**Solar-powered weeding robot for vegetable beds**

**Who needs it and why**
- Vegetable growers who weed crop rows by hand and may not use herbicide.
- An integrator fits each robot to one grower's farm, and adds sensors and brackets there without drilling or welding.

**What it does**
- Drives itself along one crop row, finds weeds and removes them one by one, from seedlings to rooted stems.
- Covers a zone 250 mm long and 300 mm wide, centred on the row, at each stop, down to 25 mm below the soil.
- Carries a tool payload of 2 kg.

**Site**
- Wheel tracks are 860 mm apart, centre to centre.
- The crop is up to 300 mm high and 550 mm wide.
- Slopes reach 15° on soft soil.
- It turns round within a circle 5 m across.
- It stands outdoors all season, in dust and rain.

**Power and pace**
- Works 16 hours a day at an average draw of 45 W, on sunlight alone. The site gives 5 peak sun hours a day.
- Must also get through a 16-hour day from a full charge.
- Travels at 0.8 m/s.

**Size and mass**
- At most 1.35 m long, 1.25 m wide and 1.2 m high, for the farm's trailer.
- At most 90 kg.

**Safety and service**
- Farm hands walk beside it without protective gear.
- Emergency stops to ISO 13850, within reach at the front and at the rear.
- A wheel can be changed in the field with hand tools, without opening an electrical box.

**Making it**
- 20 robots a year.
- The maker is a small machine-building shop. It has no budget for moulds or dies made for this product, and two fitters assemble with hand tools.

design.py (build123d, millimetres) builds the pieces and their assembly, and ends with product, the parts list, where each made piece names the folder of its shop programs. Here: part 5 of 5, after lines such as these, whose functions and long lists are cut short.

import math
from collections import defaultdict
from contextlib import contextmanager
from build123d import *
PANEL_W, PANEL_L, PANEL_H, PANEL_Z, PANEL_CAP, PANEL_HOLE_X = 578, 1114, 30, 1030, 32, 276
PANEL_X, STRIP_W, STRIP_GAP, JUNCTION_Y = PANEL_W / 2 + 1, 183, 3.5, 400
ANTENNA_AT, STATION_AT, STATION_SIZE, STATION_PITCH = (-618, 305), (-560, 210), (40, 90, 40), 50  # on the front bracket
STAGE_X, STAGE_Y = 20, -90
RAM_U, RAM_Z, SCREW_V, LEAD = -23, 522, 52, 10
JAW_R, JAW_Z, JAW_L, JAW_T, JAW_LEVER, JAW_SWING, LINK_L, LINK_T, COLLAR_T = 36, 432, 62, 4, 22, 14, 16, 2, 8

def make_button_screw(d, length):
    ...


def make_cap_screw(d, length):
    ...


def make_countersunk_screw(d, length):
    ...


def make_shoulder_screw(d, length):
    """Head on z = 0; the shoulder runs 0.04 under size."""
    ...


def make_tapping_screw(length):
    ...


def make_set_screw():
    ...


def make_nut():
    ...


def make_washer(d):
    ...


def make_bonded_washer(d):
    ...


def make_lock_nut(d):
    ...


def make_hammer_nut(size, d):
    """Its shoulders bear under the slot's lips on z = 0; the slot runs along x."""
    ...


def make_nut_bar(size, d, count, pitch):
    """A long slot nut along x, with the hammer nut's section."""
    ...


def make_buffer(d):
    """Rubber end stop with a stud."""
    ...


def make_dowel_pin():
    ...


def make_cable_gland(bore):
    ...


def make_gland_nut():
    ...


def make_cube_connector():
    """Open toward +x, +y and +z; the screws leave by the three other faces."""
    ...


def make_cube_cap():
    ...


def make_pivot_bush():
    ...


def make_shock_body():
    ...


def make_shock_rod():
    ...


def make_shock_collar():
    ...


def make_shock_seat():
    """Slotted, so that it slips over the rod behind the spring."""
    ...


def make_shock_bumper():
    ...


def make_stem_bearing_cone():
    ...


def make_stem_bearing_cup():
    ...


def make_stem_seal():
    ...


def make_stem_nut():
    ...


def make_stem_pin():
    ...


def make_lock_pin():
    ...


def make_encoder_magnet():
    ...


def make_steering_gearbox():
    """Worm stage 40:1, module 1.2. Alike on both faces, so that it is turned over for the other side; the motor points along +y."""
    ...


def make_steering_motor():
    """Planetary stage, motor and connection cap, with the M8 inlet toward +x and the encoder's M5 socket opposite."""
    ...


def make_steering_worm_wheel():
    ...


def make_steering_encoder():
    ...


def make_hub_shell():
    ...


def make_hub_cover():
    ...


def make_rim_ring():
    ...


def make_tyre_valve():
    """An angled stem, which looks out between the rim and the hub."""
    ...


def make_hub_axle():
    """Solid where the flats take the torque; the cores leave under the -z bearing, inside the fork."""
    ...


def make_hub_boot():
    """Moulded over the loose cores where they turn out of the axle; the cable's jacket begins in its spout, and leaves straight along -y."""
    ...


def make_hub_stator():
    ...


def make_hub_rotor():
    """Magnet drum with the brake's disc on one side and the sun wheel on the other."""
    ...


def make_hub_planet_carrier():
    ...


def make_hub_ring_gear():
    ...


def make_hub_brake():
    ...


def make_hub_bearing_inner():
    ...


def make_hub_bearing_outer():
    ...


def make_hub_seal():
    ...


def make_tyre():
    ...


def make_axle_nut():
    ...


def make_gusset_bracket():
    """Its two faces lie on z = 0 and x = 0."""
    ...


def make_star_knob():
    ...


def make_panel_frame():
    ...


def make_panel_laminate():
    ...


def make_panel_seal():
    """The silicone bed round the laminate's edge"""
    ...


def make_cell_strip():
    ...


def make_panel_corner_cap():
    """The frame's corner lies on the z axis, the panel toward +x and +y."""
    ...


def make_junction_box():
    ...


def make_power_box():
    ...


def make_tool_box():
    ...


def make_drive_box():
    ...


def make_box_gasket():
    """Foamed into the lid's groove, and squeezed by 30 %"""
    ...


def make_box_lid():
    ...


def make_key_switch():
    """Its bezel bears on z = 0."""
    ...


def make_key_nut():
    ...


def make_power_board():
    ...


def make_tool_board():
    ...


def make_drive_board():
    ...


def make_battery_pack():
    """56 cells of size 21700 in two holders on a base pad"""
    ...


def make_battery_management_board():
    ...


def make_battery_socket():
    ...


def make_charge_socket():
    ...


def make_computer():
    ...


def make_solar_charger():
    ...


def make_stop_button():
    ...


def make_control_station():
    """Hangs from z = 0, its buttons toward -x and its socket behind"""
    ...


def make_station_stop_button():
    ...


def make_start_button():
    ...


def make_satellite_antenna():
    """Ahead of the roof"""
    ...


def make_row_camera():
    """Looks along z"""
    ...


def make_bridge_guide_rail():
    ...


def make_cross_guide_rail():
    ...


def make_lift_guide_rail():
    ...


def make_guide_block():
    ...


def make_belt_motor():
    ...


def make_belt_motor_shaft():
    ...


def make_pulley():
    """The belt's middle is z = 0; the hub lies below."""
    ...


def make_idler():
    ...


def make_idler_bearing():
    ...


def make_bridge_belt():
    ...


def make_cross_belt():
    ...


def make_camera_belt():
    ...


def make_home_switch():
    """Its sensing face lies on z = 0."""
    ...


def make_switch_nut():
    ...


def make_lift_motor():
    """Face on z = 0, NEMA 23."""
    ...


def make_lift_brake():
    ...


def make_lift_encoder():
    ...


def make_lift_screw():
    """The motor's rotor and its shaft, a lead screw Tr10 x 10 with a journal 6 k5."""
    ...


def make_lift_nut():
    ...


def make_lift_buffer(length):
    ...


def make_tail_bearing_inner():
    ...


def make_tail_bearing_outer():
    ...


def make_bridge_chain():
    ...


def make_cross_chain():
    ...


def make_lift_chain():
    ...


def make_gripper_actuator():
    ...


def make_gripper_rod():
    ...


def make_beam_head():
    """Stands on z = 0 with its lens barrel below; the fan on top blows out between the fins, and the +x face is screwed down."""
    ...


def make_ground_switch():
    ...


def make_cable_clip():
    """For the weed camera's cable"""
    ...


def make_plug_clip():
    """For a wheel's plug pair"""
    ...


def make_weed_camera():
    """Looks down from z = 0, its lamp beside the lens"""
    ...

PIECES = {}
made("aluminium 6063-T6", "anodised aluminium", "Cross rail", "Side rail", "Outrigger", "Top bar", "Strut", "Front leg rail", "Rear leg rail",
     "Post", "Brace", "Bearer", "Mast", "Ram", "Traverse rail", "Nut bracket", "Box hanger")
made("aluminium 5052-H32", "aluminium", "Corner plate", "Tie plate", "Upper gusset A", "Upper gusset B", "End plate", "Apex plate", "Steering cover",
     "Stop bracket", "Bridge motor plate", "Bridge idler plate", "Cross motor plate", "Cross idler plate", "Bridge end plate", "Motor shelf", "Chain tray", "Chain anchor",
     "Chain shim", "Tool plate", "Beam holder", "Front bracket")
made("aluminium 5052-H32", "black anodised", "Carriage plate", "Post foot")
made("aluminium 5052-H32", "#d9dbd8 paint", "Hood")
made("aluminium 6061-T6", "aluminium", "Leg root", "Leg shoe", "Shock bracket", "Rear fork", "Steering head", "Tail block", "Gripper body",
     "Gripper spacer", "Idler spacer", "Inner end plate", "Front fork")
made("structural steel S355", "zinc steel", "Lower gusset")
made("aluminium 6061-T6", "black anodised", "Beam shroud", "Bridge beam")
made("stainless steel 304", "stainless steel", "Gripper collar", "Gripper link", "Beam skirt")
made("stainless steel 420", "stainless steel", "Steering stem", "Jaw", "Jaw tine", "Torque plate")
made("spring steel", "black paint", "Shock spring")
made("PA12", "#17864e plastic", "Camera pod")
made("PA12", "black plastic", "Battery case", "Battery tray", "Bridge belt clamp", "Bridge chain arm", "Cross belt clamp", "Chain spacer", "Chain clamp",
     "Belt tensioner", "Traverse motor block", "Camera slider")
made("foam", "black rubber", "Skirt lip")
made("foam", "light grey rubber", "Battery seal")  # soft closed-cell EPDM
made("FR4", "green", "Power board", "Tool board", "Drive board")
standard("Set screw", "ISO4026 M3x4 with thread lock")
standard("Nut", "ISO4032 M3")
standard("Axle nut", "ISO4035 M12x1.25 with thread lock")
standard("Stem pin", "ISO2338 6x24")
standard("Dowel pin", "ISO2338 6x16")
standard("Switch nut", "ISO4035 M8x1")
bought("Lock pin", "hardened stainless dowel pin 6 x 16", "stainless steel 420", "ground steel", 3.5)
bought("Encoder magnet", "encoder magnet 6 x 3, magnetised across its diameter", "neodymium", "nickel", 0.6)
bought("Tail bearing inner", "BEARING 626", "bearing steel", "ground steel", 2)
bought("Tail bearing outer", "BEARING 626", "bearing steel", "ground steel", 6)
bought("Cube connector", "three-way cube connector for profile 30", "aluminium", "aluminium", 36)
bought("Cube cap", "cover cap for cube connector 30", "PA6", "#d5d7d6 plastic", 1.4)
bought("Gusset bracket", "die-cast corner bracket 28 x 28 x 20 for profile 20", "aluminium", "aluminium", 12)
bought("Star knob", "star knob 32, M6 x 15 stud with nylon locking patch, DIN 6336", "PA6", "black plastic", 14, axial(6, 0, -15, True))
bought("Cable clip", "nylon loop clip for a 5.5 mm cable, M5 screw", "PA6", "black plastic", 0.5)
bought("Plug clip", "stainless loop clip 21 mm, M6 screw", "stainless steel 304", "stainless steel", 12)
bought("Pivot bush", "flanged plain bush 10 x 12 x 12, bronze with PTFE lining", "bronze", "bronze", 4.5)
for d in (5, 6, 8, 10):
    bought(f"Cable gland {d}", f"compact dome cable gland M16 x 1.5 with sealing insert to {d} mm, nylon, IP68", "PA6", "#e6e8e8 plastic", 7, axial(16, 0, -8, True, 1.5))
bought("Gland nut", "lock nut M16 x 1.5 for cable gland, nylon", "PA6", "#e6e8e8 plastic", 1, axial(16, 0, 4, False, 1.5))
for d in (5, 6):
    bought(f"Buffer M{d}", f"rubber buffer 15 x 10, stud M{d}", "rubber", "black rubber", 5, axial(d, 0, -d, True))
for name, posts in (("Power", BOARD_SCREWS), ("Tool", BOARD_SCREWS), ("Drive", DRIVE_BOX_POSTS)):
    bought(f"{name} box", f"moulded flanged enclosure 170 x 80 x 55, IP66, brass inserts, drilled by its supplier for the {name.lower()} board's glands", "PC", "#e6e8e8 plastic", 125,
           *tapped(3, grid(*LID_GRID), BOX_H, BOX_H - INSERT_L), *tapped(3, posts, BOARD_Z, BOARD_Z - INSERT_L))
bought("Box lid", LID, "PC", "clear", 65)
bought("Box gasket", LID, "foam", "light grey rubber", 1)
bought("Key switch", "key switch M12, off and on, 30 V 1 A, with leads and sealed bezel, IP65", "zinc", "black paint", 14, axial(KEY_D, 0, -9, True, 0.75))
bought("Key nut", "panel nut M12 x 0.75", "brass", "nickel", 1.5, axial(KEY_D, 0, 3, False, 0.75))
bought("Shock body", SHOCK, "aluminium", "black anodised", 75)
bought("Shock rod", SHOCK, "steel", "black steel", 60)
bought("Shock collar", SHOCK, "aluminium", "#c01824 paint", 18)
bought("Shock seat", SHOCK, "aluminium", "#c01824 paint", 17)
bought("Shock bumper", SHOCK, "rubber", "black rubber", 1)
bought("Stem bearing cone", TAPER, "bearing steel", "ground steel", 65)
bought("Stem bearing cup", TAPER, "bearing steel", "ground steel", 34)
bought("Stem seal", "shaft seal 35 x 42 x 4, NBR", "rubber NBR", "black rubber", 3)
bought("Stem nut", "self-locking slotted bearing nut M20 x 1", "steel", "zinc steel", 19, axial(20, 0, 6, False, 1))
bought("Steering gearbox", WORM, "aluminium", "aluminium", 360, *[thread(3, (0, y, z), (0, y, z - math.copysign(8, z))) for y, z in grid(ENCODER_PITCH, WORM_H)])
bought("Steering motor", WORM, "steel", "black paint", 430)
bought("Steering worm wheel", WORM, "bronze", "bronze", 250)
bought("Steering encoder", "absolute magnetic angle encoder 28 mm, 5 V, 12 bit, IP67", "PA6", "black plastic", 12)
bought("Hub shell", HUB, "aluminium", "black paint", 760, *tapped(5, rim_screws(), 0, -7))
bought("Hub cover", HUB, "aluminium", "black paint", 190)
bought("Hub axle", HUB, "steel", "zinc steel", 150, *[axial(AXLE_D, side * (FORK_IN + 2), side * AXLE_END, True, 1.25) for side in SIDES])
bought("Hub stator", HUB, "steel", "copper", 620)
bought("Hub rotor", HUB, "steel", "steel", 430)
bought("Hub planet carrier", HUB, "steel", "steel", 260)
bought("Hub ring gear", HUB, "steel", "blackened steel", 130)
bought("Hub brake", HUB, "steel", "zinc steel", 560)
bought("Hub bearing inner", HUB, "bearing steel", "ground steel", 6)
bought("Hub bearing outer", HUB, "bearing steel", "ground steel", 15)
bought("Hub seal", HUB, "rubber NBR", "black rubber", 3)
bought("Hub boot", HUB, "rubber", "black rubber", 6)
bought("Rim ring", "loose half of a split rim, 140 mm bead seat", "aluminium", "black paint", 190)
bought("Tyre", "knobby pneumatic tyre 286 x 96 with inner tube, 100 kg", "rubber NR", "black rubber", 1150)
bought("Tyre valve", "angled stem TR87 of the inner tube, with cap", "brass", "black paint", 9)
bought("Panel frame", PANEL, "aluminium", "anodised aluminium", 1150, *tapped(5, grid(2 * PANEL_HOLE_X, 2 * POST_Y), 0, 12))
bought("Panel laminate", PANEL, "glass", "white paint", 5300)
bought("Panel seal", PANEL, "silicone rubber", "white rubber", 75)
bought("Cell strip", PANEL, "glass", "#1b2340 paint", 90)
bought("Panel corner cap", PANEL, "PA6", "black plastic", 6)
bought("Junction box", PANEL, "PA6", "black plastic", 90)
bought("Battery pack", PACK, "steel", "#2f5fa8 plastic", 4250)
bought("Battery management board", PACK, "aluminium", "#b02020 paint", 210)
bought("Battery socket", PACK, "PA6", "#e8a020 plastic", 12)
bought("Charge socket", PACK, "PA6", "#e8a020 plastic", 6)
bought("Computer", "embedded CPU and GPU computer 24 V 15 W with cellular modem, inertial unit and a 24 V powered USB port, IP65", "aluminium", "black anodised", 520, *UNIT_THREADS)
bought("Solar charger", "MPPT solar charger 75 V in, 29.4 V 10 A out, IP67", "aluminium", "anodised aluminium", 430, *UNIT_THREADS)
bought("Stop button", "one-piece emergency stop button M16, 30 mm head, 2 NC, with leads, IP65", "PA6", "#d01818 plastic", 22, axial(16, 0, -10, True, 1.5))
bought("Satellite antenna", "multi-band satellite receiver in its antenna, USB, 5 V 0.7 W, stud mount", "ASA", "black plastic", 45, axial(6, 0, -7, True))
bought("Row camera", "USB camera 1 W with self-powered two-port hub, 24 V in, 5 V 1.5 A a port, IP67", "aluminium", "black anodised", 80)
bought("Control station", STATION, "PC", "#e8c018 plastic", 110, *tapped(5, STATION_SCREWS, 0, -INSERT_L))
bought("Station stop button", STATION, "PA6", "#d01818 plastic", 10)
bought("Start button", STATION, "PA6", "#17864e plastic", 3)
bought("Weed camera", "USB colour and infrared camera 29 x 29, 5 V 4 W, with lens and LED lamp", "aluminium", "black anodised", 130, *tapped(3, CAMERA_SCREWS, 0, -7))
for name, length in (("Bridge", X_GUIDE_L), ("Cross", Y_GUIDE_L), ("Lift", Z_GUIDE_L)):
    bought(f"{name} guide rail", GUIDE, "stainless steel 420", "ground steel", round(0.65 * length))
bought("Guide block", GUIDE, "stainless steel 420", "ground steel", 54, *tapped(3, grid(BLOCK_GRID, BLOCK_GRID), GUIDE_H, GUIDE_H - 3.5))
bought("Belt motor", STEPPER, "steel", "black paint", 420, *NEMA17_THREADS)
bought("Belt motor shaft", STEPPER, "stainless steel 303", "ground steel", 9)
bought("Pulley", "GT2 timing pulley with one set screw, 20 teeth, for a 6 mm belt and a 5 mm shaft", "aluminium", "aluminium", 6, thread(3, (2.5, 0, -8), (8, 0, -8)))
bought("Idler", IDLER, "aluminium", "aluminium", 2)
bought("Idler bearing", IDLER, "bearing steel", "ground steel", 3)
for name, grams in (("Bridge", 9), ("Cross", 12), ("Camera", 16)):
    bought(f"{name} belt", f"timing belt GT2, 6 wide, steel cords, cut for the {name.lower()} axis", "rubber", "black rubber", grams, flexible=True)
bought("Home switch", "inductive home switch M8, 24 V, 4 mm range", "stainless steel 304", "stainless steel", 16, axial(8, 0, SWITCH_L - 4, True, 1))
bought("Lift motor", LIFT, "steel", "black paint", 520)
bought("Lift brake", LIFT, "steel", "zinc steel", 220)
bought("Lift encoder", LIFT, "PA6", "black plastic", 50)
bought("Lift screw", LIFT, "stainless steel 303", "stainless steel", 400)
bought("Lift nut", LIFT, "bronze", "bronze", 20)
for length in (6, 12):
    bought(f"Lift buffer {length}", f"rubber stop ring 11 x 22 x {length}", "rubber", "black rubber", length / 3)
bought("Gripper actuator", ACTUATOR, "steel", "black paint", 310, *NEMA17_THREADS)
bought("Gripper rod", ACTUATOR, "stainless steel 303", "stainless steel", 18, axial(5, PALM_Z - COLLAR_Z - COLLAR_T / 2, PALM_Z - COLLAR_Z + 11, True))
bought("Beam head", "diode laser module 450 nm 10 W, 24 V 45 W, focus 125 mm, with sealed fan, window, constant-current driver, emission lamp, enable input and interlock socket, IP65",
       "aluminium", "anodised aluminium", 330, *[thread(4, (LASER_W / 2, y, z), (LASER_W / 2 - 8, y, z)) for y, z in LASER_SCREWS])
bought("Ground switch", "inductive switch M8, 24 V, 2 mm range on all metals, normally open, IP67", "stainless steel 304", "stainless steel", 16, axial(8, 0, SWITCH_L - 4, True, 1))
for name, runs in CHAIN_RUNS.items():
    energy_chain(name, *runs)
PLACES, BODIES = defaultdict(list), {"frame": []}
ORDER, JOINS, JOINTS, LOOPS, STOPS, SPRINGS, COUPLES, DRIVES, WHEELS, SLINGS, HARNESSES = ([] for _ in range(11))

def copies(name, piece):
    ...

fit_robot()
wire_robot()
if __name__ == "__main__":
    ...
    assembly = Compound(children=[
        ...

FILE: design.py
        *copies("Power board", make_power_board()),  # Power board
        *copies("Tool board", make_tool_board()),  # Tool board
        *copies("Drive board", make_drive_board()),  # Drive board
        *copies("Set screw", make_set_screw()),  # Set screw
        *copies("Nut", make_nut()),  # Nut
        *copies("Axle nut", make_axle_nut()),  # Axle nut
        *copies("Stem pin", make_stem_pin()),  # Stem pin
        *copies("Dowel pin", make_dowel_pin()),  # Dowel pin
        *copies("Switch nut", make_switch_nut()),  # Switch nut
        *copies("Lock pin", make_lock_pin()),  # Lock pin
        *copies("Encoder magnet", make_encoder_magnet()),  # Encoder magnet
        *copies("Tail bearing inner", make_tail_bearing_inner()),  # Tail bearing inner
        *copies("Tail bearing outer", make_tail_bearing_outer()),  # Tail bearing outer
        *copies("Cube connector", make_cube_connector()),  # Cube connector
        *copies("Cube cap", make_cube_cap()),  # Cube cap
        *copies("Gusset bracket", make_gusset_bracket()),  # Gusset bracket
        *copies("Star knob", make_star_knob()),  # Star knob
        *copies("Cable clip", make_cable_clip()),  # Cable clip
        *copies("Plug clip", make_plug_clip()),  # Plug clip
        *copies("Pivot bush", make_pivot_bush()),  # Pivot bush
        *copies("Cable gland 5", make_cable_gland(5)),  # Cable gland 5
        *copies("Cable gland 6", make_cable_gland(6)),  # Cable gland 6
        *copies("Cable gland 8", make_cable_gland(8)),  # Cable gland 8
        *copies("Cable gland 10", make_cable_gland(10)),  # Cable gland 10
        *copies("Gland nut", make_gland_nut()),  # Gland nut
        *copies("Buffer M5", make_buffer(5)),  # Buffer M5
        *copies("Buffer M6", make_buffer(6)),  # Buffer M6
        *copies("Power box", make_power_box()),  # Power box
        *copies("Tool box", make_tool_box()),  # Tool box
        *copies("Drive box", make_drive_box()),  # Drive box
        *copies("Box lid", make_box_lid()),  # Box lid
        *copies("Box gasket", make_box_gasket()),  # Box gasket
        *copies("Key switch", make_key_switch()),  # Key switch
        *copies("Key nut", make_key_nut()),  # Key nut
        *copies("Shock body", make_shock_body()),  # Shock body
        *copies("Shock rod", make_shock_rod()),  # Shock rod
        *copies("Shock collar", make_shock_collar()),  # Shock collar
        *copies("Shock seat", make_shock_seat()),  # Shock seat
        *copies("Shock bumper", make_shock_bumper()),  # Shock bumper
        *copies("Stem bearing cone", make_stem_bearing_cone()),  # Stem bearing cone
        *copies("Stem bearing cup", make_stem_bearing_cup()),  # Stem bearing cup
        *copies("Stem seal", make_stem_seal()),  # Stem seal
        *copies("Stem nut", make_stem_nut()),  # Stem nut
        *copies("Steering gearbox", make_steering_gearbox()),  # Steering gearbox
        *copies("Steering motor", make_steering_motor()),  # Steering motor
        *copies("Steering worm wheel", make_steering_worm_wheel()),  # Steering worm wheel
        *copies("Steering encoder", make_steering_encoder()),  # Steering encoder
        *copies("Hub shell", make_hub_shell()),  # Hub shell
        *copies("Hub cover", make_hub_cover()),  # Hub cover
        *copies("Hub axle", make_hub_axle()),  # Hub axle
        *copies("Hub stator", make_hub_stator()),  # Hub stator
        *copies("Hub rotor", make_hub_rotor()),  # Hub rotor
        *copies("Hub planet carrier", make_hub_planet_carrier()),  # Hub planet carrier
        *copies("Hub ring gear", make_hub_ring_gear()),  # Hub ring gear
        *copies("Hub brake", make_hub_brake()),  # Hub brake
        *copies("Hub bearing inner", make_hub_bearing_inner()),  # Hub bearing inner
        *copies("Hub bearing outer", make_hub_bearing_outer()),  # Hub bearing outer
        *copies("Hub seal", make_hub_seal()),  # Hub seal
        *copies("Hub boot", make_hub_boot()),  # Hub boot
        *copies("Rim ring", make_rim_ring()),  # Rim ring
        *copies("Tyre", make_tyre()),  # Tyre
        *copies("Tyre valve", make_tyre_valve()),  # Tyre valve
        *copies("Panel frame", make_panel_frame()),  # Panel frame
        *copies("Panel laminate", make_panel_laminate()),  # Panel laminate
        *copies("Panel seal", make_panel_seal()),  # Panel seal
        *copies("Cell strip", make_cell_strip()),  # Cell strip
        *copies("Panel corner cap", make_panel_corner_cap()),  # Panel corner cap
        *copies("Junction box", make_junction_box()),  # Junction box
        *copies("Battery pack", make_battery_pack()),  # Battery pack
        *copies("Battery management board", make_battery_management_board()),  # Battery management board
        *copies("Battery socket", make_battery_socket()),  # Battery socket
        *copies("Charge socket", make_charge_socket()),  # Charge socket
        *copies("Computer", make_computer()),  # Computer
        *copies("Solar charger", make_solar_charger()),  # Solar charger
        *copies("Stop button", make_stop_button()),  # Stop button
        *copies("Satellite antenna", make_satellite_antenna()),  # Satellite antenna
        *copies("Row camera", make_row_camera()),  # Row camera
        *copies("Control station", make_control_station()),  # Control station
        *copies("Station stop button", make_station_stop_button()),  # Station stop button
        *copies("Start button", make_start_button()),  # Start button
        *copies("Weed camera", make_weed_camera()),  # Weed camera
        *copies("Bridge guide rail", make_bridge_guide_rail()),  # Bridge guide rail
        *copies("Cross guide rail", make_cross_guide_rail()),  # Cross guide rail
        *copies("Lift guide rail", make_lift_guide_rail()),  # Lift guide rail
        *copies("Guide block", make_guide_block()),  # Guide block
        *copies("Belt motor", make_belt_motor()),  # Belt motor
        *copies("Belt motor shaft", make_belt_motor_shaft()),  # Belt motor shaft
        *copies("Pulley", make_pulley()),  # Pulley
        *copies("Idler", make_idler()),  # Idler
        *copies("Idler bearing", make_idler_bearing()),  # Idler bearing
        *copies("Bridge belt", make_bridge_belt()),  # Bridge belt
        *copies("Cross belt", make_cross_belt()),  # Cross belt
        *copies("Camera belt", make_camera_belt()),  # Camera belt
        *copies("Home switch", make_home_switch()),  # Home switch
        *copies("Lift motor", make_lift_motor()),  # Lift motor
        *copies("Lift brake", make_lift_brake()),  # Lift brake
        *copies("Lift encoder", make_lift_encoder()),  # Lift encoder
        *copies("Lift screw", make_lift_screw()),  # Lift screw
        *copies("Lift nut", make_lift_nut()),  # Lift nut
        *copies("Lift buffer 6", make_lift_buffer(6)),  # Lift buffer 6
        *copies("Lift buffer 12", make_lift_buffer(12)),  # Lift buffer 12
        *copies("Gripper actuator", make_gripper_actuator()),  # Gripper actuator
        *copies("Gripper rod", make_gripper_rod()),  # Gripper rod
        *copies("Beam head", make_beam_head()),  # Beam head
        *copies("Ground switch", make_ground_switch()),  # Ground switch
        *copies("Bridge chain", make_bridge_chain()),  # Bridge chain
        *copies("Cross chain", make_cross_chain()),  # Cross chain
        *copies("Lift chain", make_lift_chain()),  # Lift chain
        *copies("Hammer nut 30 M6", make_hammer_nut(30, 6)),  # Hammer nut 30 M6
        *copies("Button screw M6x12", make_button_screw(6, 12)),  # Button screw M6x12
        *copies("Button screw M6x16", make_button_screw(6, 16)),  # Button screw M6x16
        *copies("Button screw M6x10", make_button_screw(6, 10)),  # Button screw M6x10
        *copies("Nut bar 30 M6 3x45", make_nut_bar(30, 6, 3, 45)),  # Nut bar 30 M6 3x45
        *copies("Nut bar 30 M3 16x25", make_nut_bar(30, 3, 16, 25)),  # Nut bar 30 M3 16x25
        *copies("Nut bar 30 M6 4x45", make_nut_bar(30, 6, 4, 45)),  # Nut bar 30 M6 4x45
        *copies("Button screw M8x20", make_button_screw(8, 20)),  # Button screw M8x20
        *copies("Washer M6", make_washer(6)),  # Washer M6
        *copies("Button screw M6x20", make_button_screw(6, 20)),  # Button screw M6x20
        *copies("Lock nut M6", make_lock_nut(6)),  # Lock nut M6
        *copies("Button screw M3x8", make_button_screw(3, 8)),  # Button screw M3x8
        *copies("Button screw M6x45", make_button_screw(6, 45)),  # Button screw M6x45
        *copies("Nut bar 30 M6 3x24", make_nut_bar(30, 6, 3, 24)),  # Nut bar 30 M6 3x24
        *copies("Cap screw M6x20", make_cap_screw(6, 20)),  # Cap screw M6x20
        *copies("Nut bar 30 M6 2x43", make_nut_bar(30, 6, 2, 43)),  # Nut bar 30 M6 2x43
        *copies("Nut bar 30 M6 2x30", make_nut_bar(30, 6, 2, 30)),  # Nut bar 30 M6 2x30
        *copies("Cap screw M5x45", make_cap_screw(5, 45)),  # Cap screw M5x45
        *copies("Cap screw M3x8", make_cap_screw(3, 8)),  # Cap screw M3x8
        *copies("Button screw M4x8", make_button_screw(4, 8)),  # Button screw M4x8
        *copies("Shoulder screw 10x40", make_shoulder_screw(10, 40)),  # Shoulder screw 10x40
        *copies("Lock nut M8", make_lock_nut(8)),  # Lock nut M8
        *copies("Shoulder screw 8x25", make_shoulder_screw(8, 25)),  # Shoulder screw 8x25
        *copies("Cap screw M5x10", make_cap_screw(5, 10)),  # Cap screw M5x10
        *copies("Button screw M5x14", make_button_screw(5, 14)),  # Button screw M5x14
        *copies("Cap screw M6x25", make_cap_screw(6, 25)),  # Cap screw M6x25
        *copies("Tapping screw 9.5", make_tapping_screw(9.5)),  # Tapping screw 9.5
        *copies("Hammer nut 20 M5", make_hammer_nut(20, 5)),  # Hammer nut 20 M5
        *copies("Button screw M5x8", make_button_screw(5, 8)),  # Button screw M5x8
        *copies("Button screw M5x35", make_button_screw(5, 35)),  # Button screw M5x35
        *copies("Lock nut M5", make_lock_nut(5)),  # Lock nut M5
        *copies("Cap screw M3x10", make_cap_screw(3, 10)),  # Cap screw M3x10
        *copies("Button screw M5x12", make_button_screw(5, 12)),  # Button screw M5x12
        *copies("Button screw M5x30", make_button_screw(5, 30)),  # Button screw M5x30
        *copies("Button screw M5x10", make_button_screw(5, 10)),  # Button screw M5x10
        *copies("Tapping screw 13", make_tapping_screw(13)),  # Tapping screw 13
        *copies("Nut bar 20 M3 20x25", make_nut_bar(20, 3, 20, 25)),  # Nut bar 20 M3 20x25
        *copies("Countersunk screw M5x20", make_countersunk_screw(5, 20)),  # Countersunk screw M5x20
        *copies("Shoulder screw 5x4.5", make_shoulder_screw(5, 4.5)),  # Shoulder screw 5x4.5
        *copies("Shoulder screw 4x2.5", make_shoulder_screw(4, 2.5)),  # Shoulder screw 4x2.5
        *copies("Cap screw M5x60", make_cap_screw(5, 60)),  # Cap screw M5x60
        *copies("Washer M4", make_washer(4)),  # Washer M4
        *copies("Cap screw M4x10", make_cap_screw(4, 10)),  # Cap screw M4x10
        *copies("Button screw M3x10", make_button_screw(3, 10)),  # Button screw M3x10
        *copies("Button screw M3x25", make_button_screw(3, 25)),  # Button screw M3x25
        *copies("Bonded washer M3", make_bonded_washer(3)),  # Bonded washer M3
        *copies("Tapping screw 19", make_tapping_screw(19)),  # Tapping screw 19
        *copies("Button screw M6x8", make_button_screw(6, 8)),  # Button screw M6x8
        *copies("Button screw M5x6", make_button_screw(5, 6)),  # Button screw M5x6
        *copies("Cap screw M3x16", make_cap_screw(3, 16)),  # Cap screw M3x16
    ])

    product = {
        "name": "Solar-powered weeding field robot",
        "yearly": 20,
        "pieces": PIECES,
        "bodies": BODIES,
        "joins": JOINS,
        "joints": JOINTS,
        "loops": LOOPS,
        "stops": STOPS,
        "springs": SPRINGS,
        "couples": COUPLES,
        "slings": SLINGS,
        "drives": DRIVES,
        "rolls": {"along": [-1, 0, 0], "wheels": WHEELS},
        "tools": [{"on": "Gripper body-1", "at": [STAGE_X + RAM_U, STAGE_Y, JAW_Z - JAW_L], "payload_kg": 2}],
        "harnesses": HARNESSES,
        "order": ORDER,
        "show": [
            {"move": {"roll": 250, "left steering": 25, "right steering": 16}, "seconds": 1},
            {"move": {"roll": 500, "left steering": 0, "right steering": 0, "camera": 400}, "seconds": 1.2},
            {"move": {"bridge": 160, "cross": 200, "grip": 10}, "seconds": 0.8},
            {"move": {"lift": 350}, "seconds": 2.4},
            {"move": {"lift": 370, "skirt": 20}, "seconds": 0.3},
            {"move": {"grip": 0}, "seconds": 0.4},
            {"move": {"lift": 350, "skirt": 0}, "seconds": 0.3},
            {"move": {"lift": 240}, "seconds": 0.8},
            {"move": {"bridge": -60, "cross": 60, "grip": 10}, "seconds": 0.7},
            {"move": {"lift": 350, "grip": 0}, "seconds": 0.8},
            {"move": {"lift": 363, "skirt": 13}, "seconds": 0.6},
            {"move": {"lift": 350, "skirt": 0}, "seconds": 0.2},
            {"move": {"lift": 0, "bridge": 0, "cross": 0, "camera": 0}, "seconds": 2.4},
        ],
        "digs": [f"{piece}-{k + 1}" for piece in ("Jaw", "Jaw tine") for k in range(len(PLACES[piece]))],
        "spec": {"grams": 80000,
                 "size": [2 * PANEL_X - ANTENNA_AT[0] + 18, PANEL_L + 2, PANEL_Z + PANEL_H], "volts": 25.2, "watts": 45, "run_hours": 16, "use": "vehicle, outdoor"},
    }
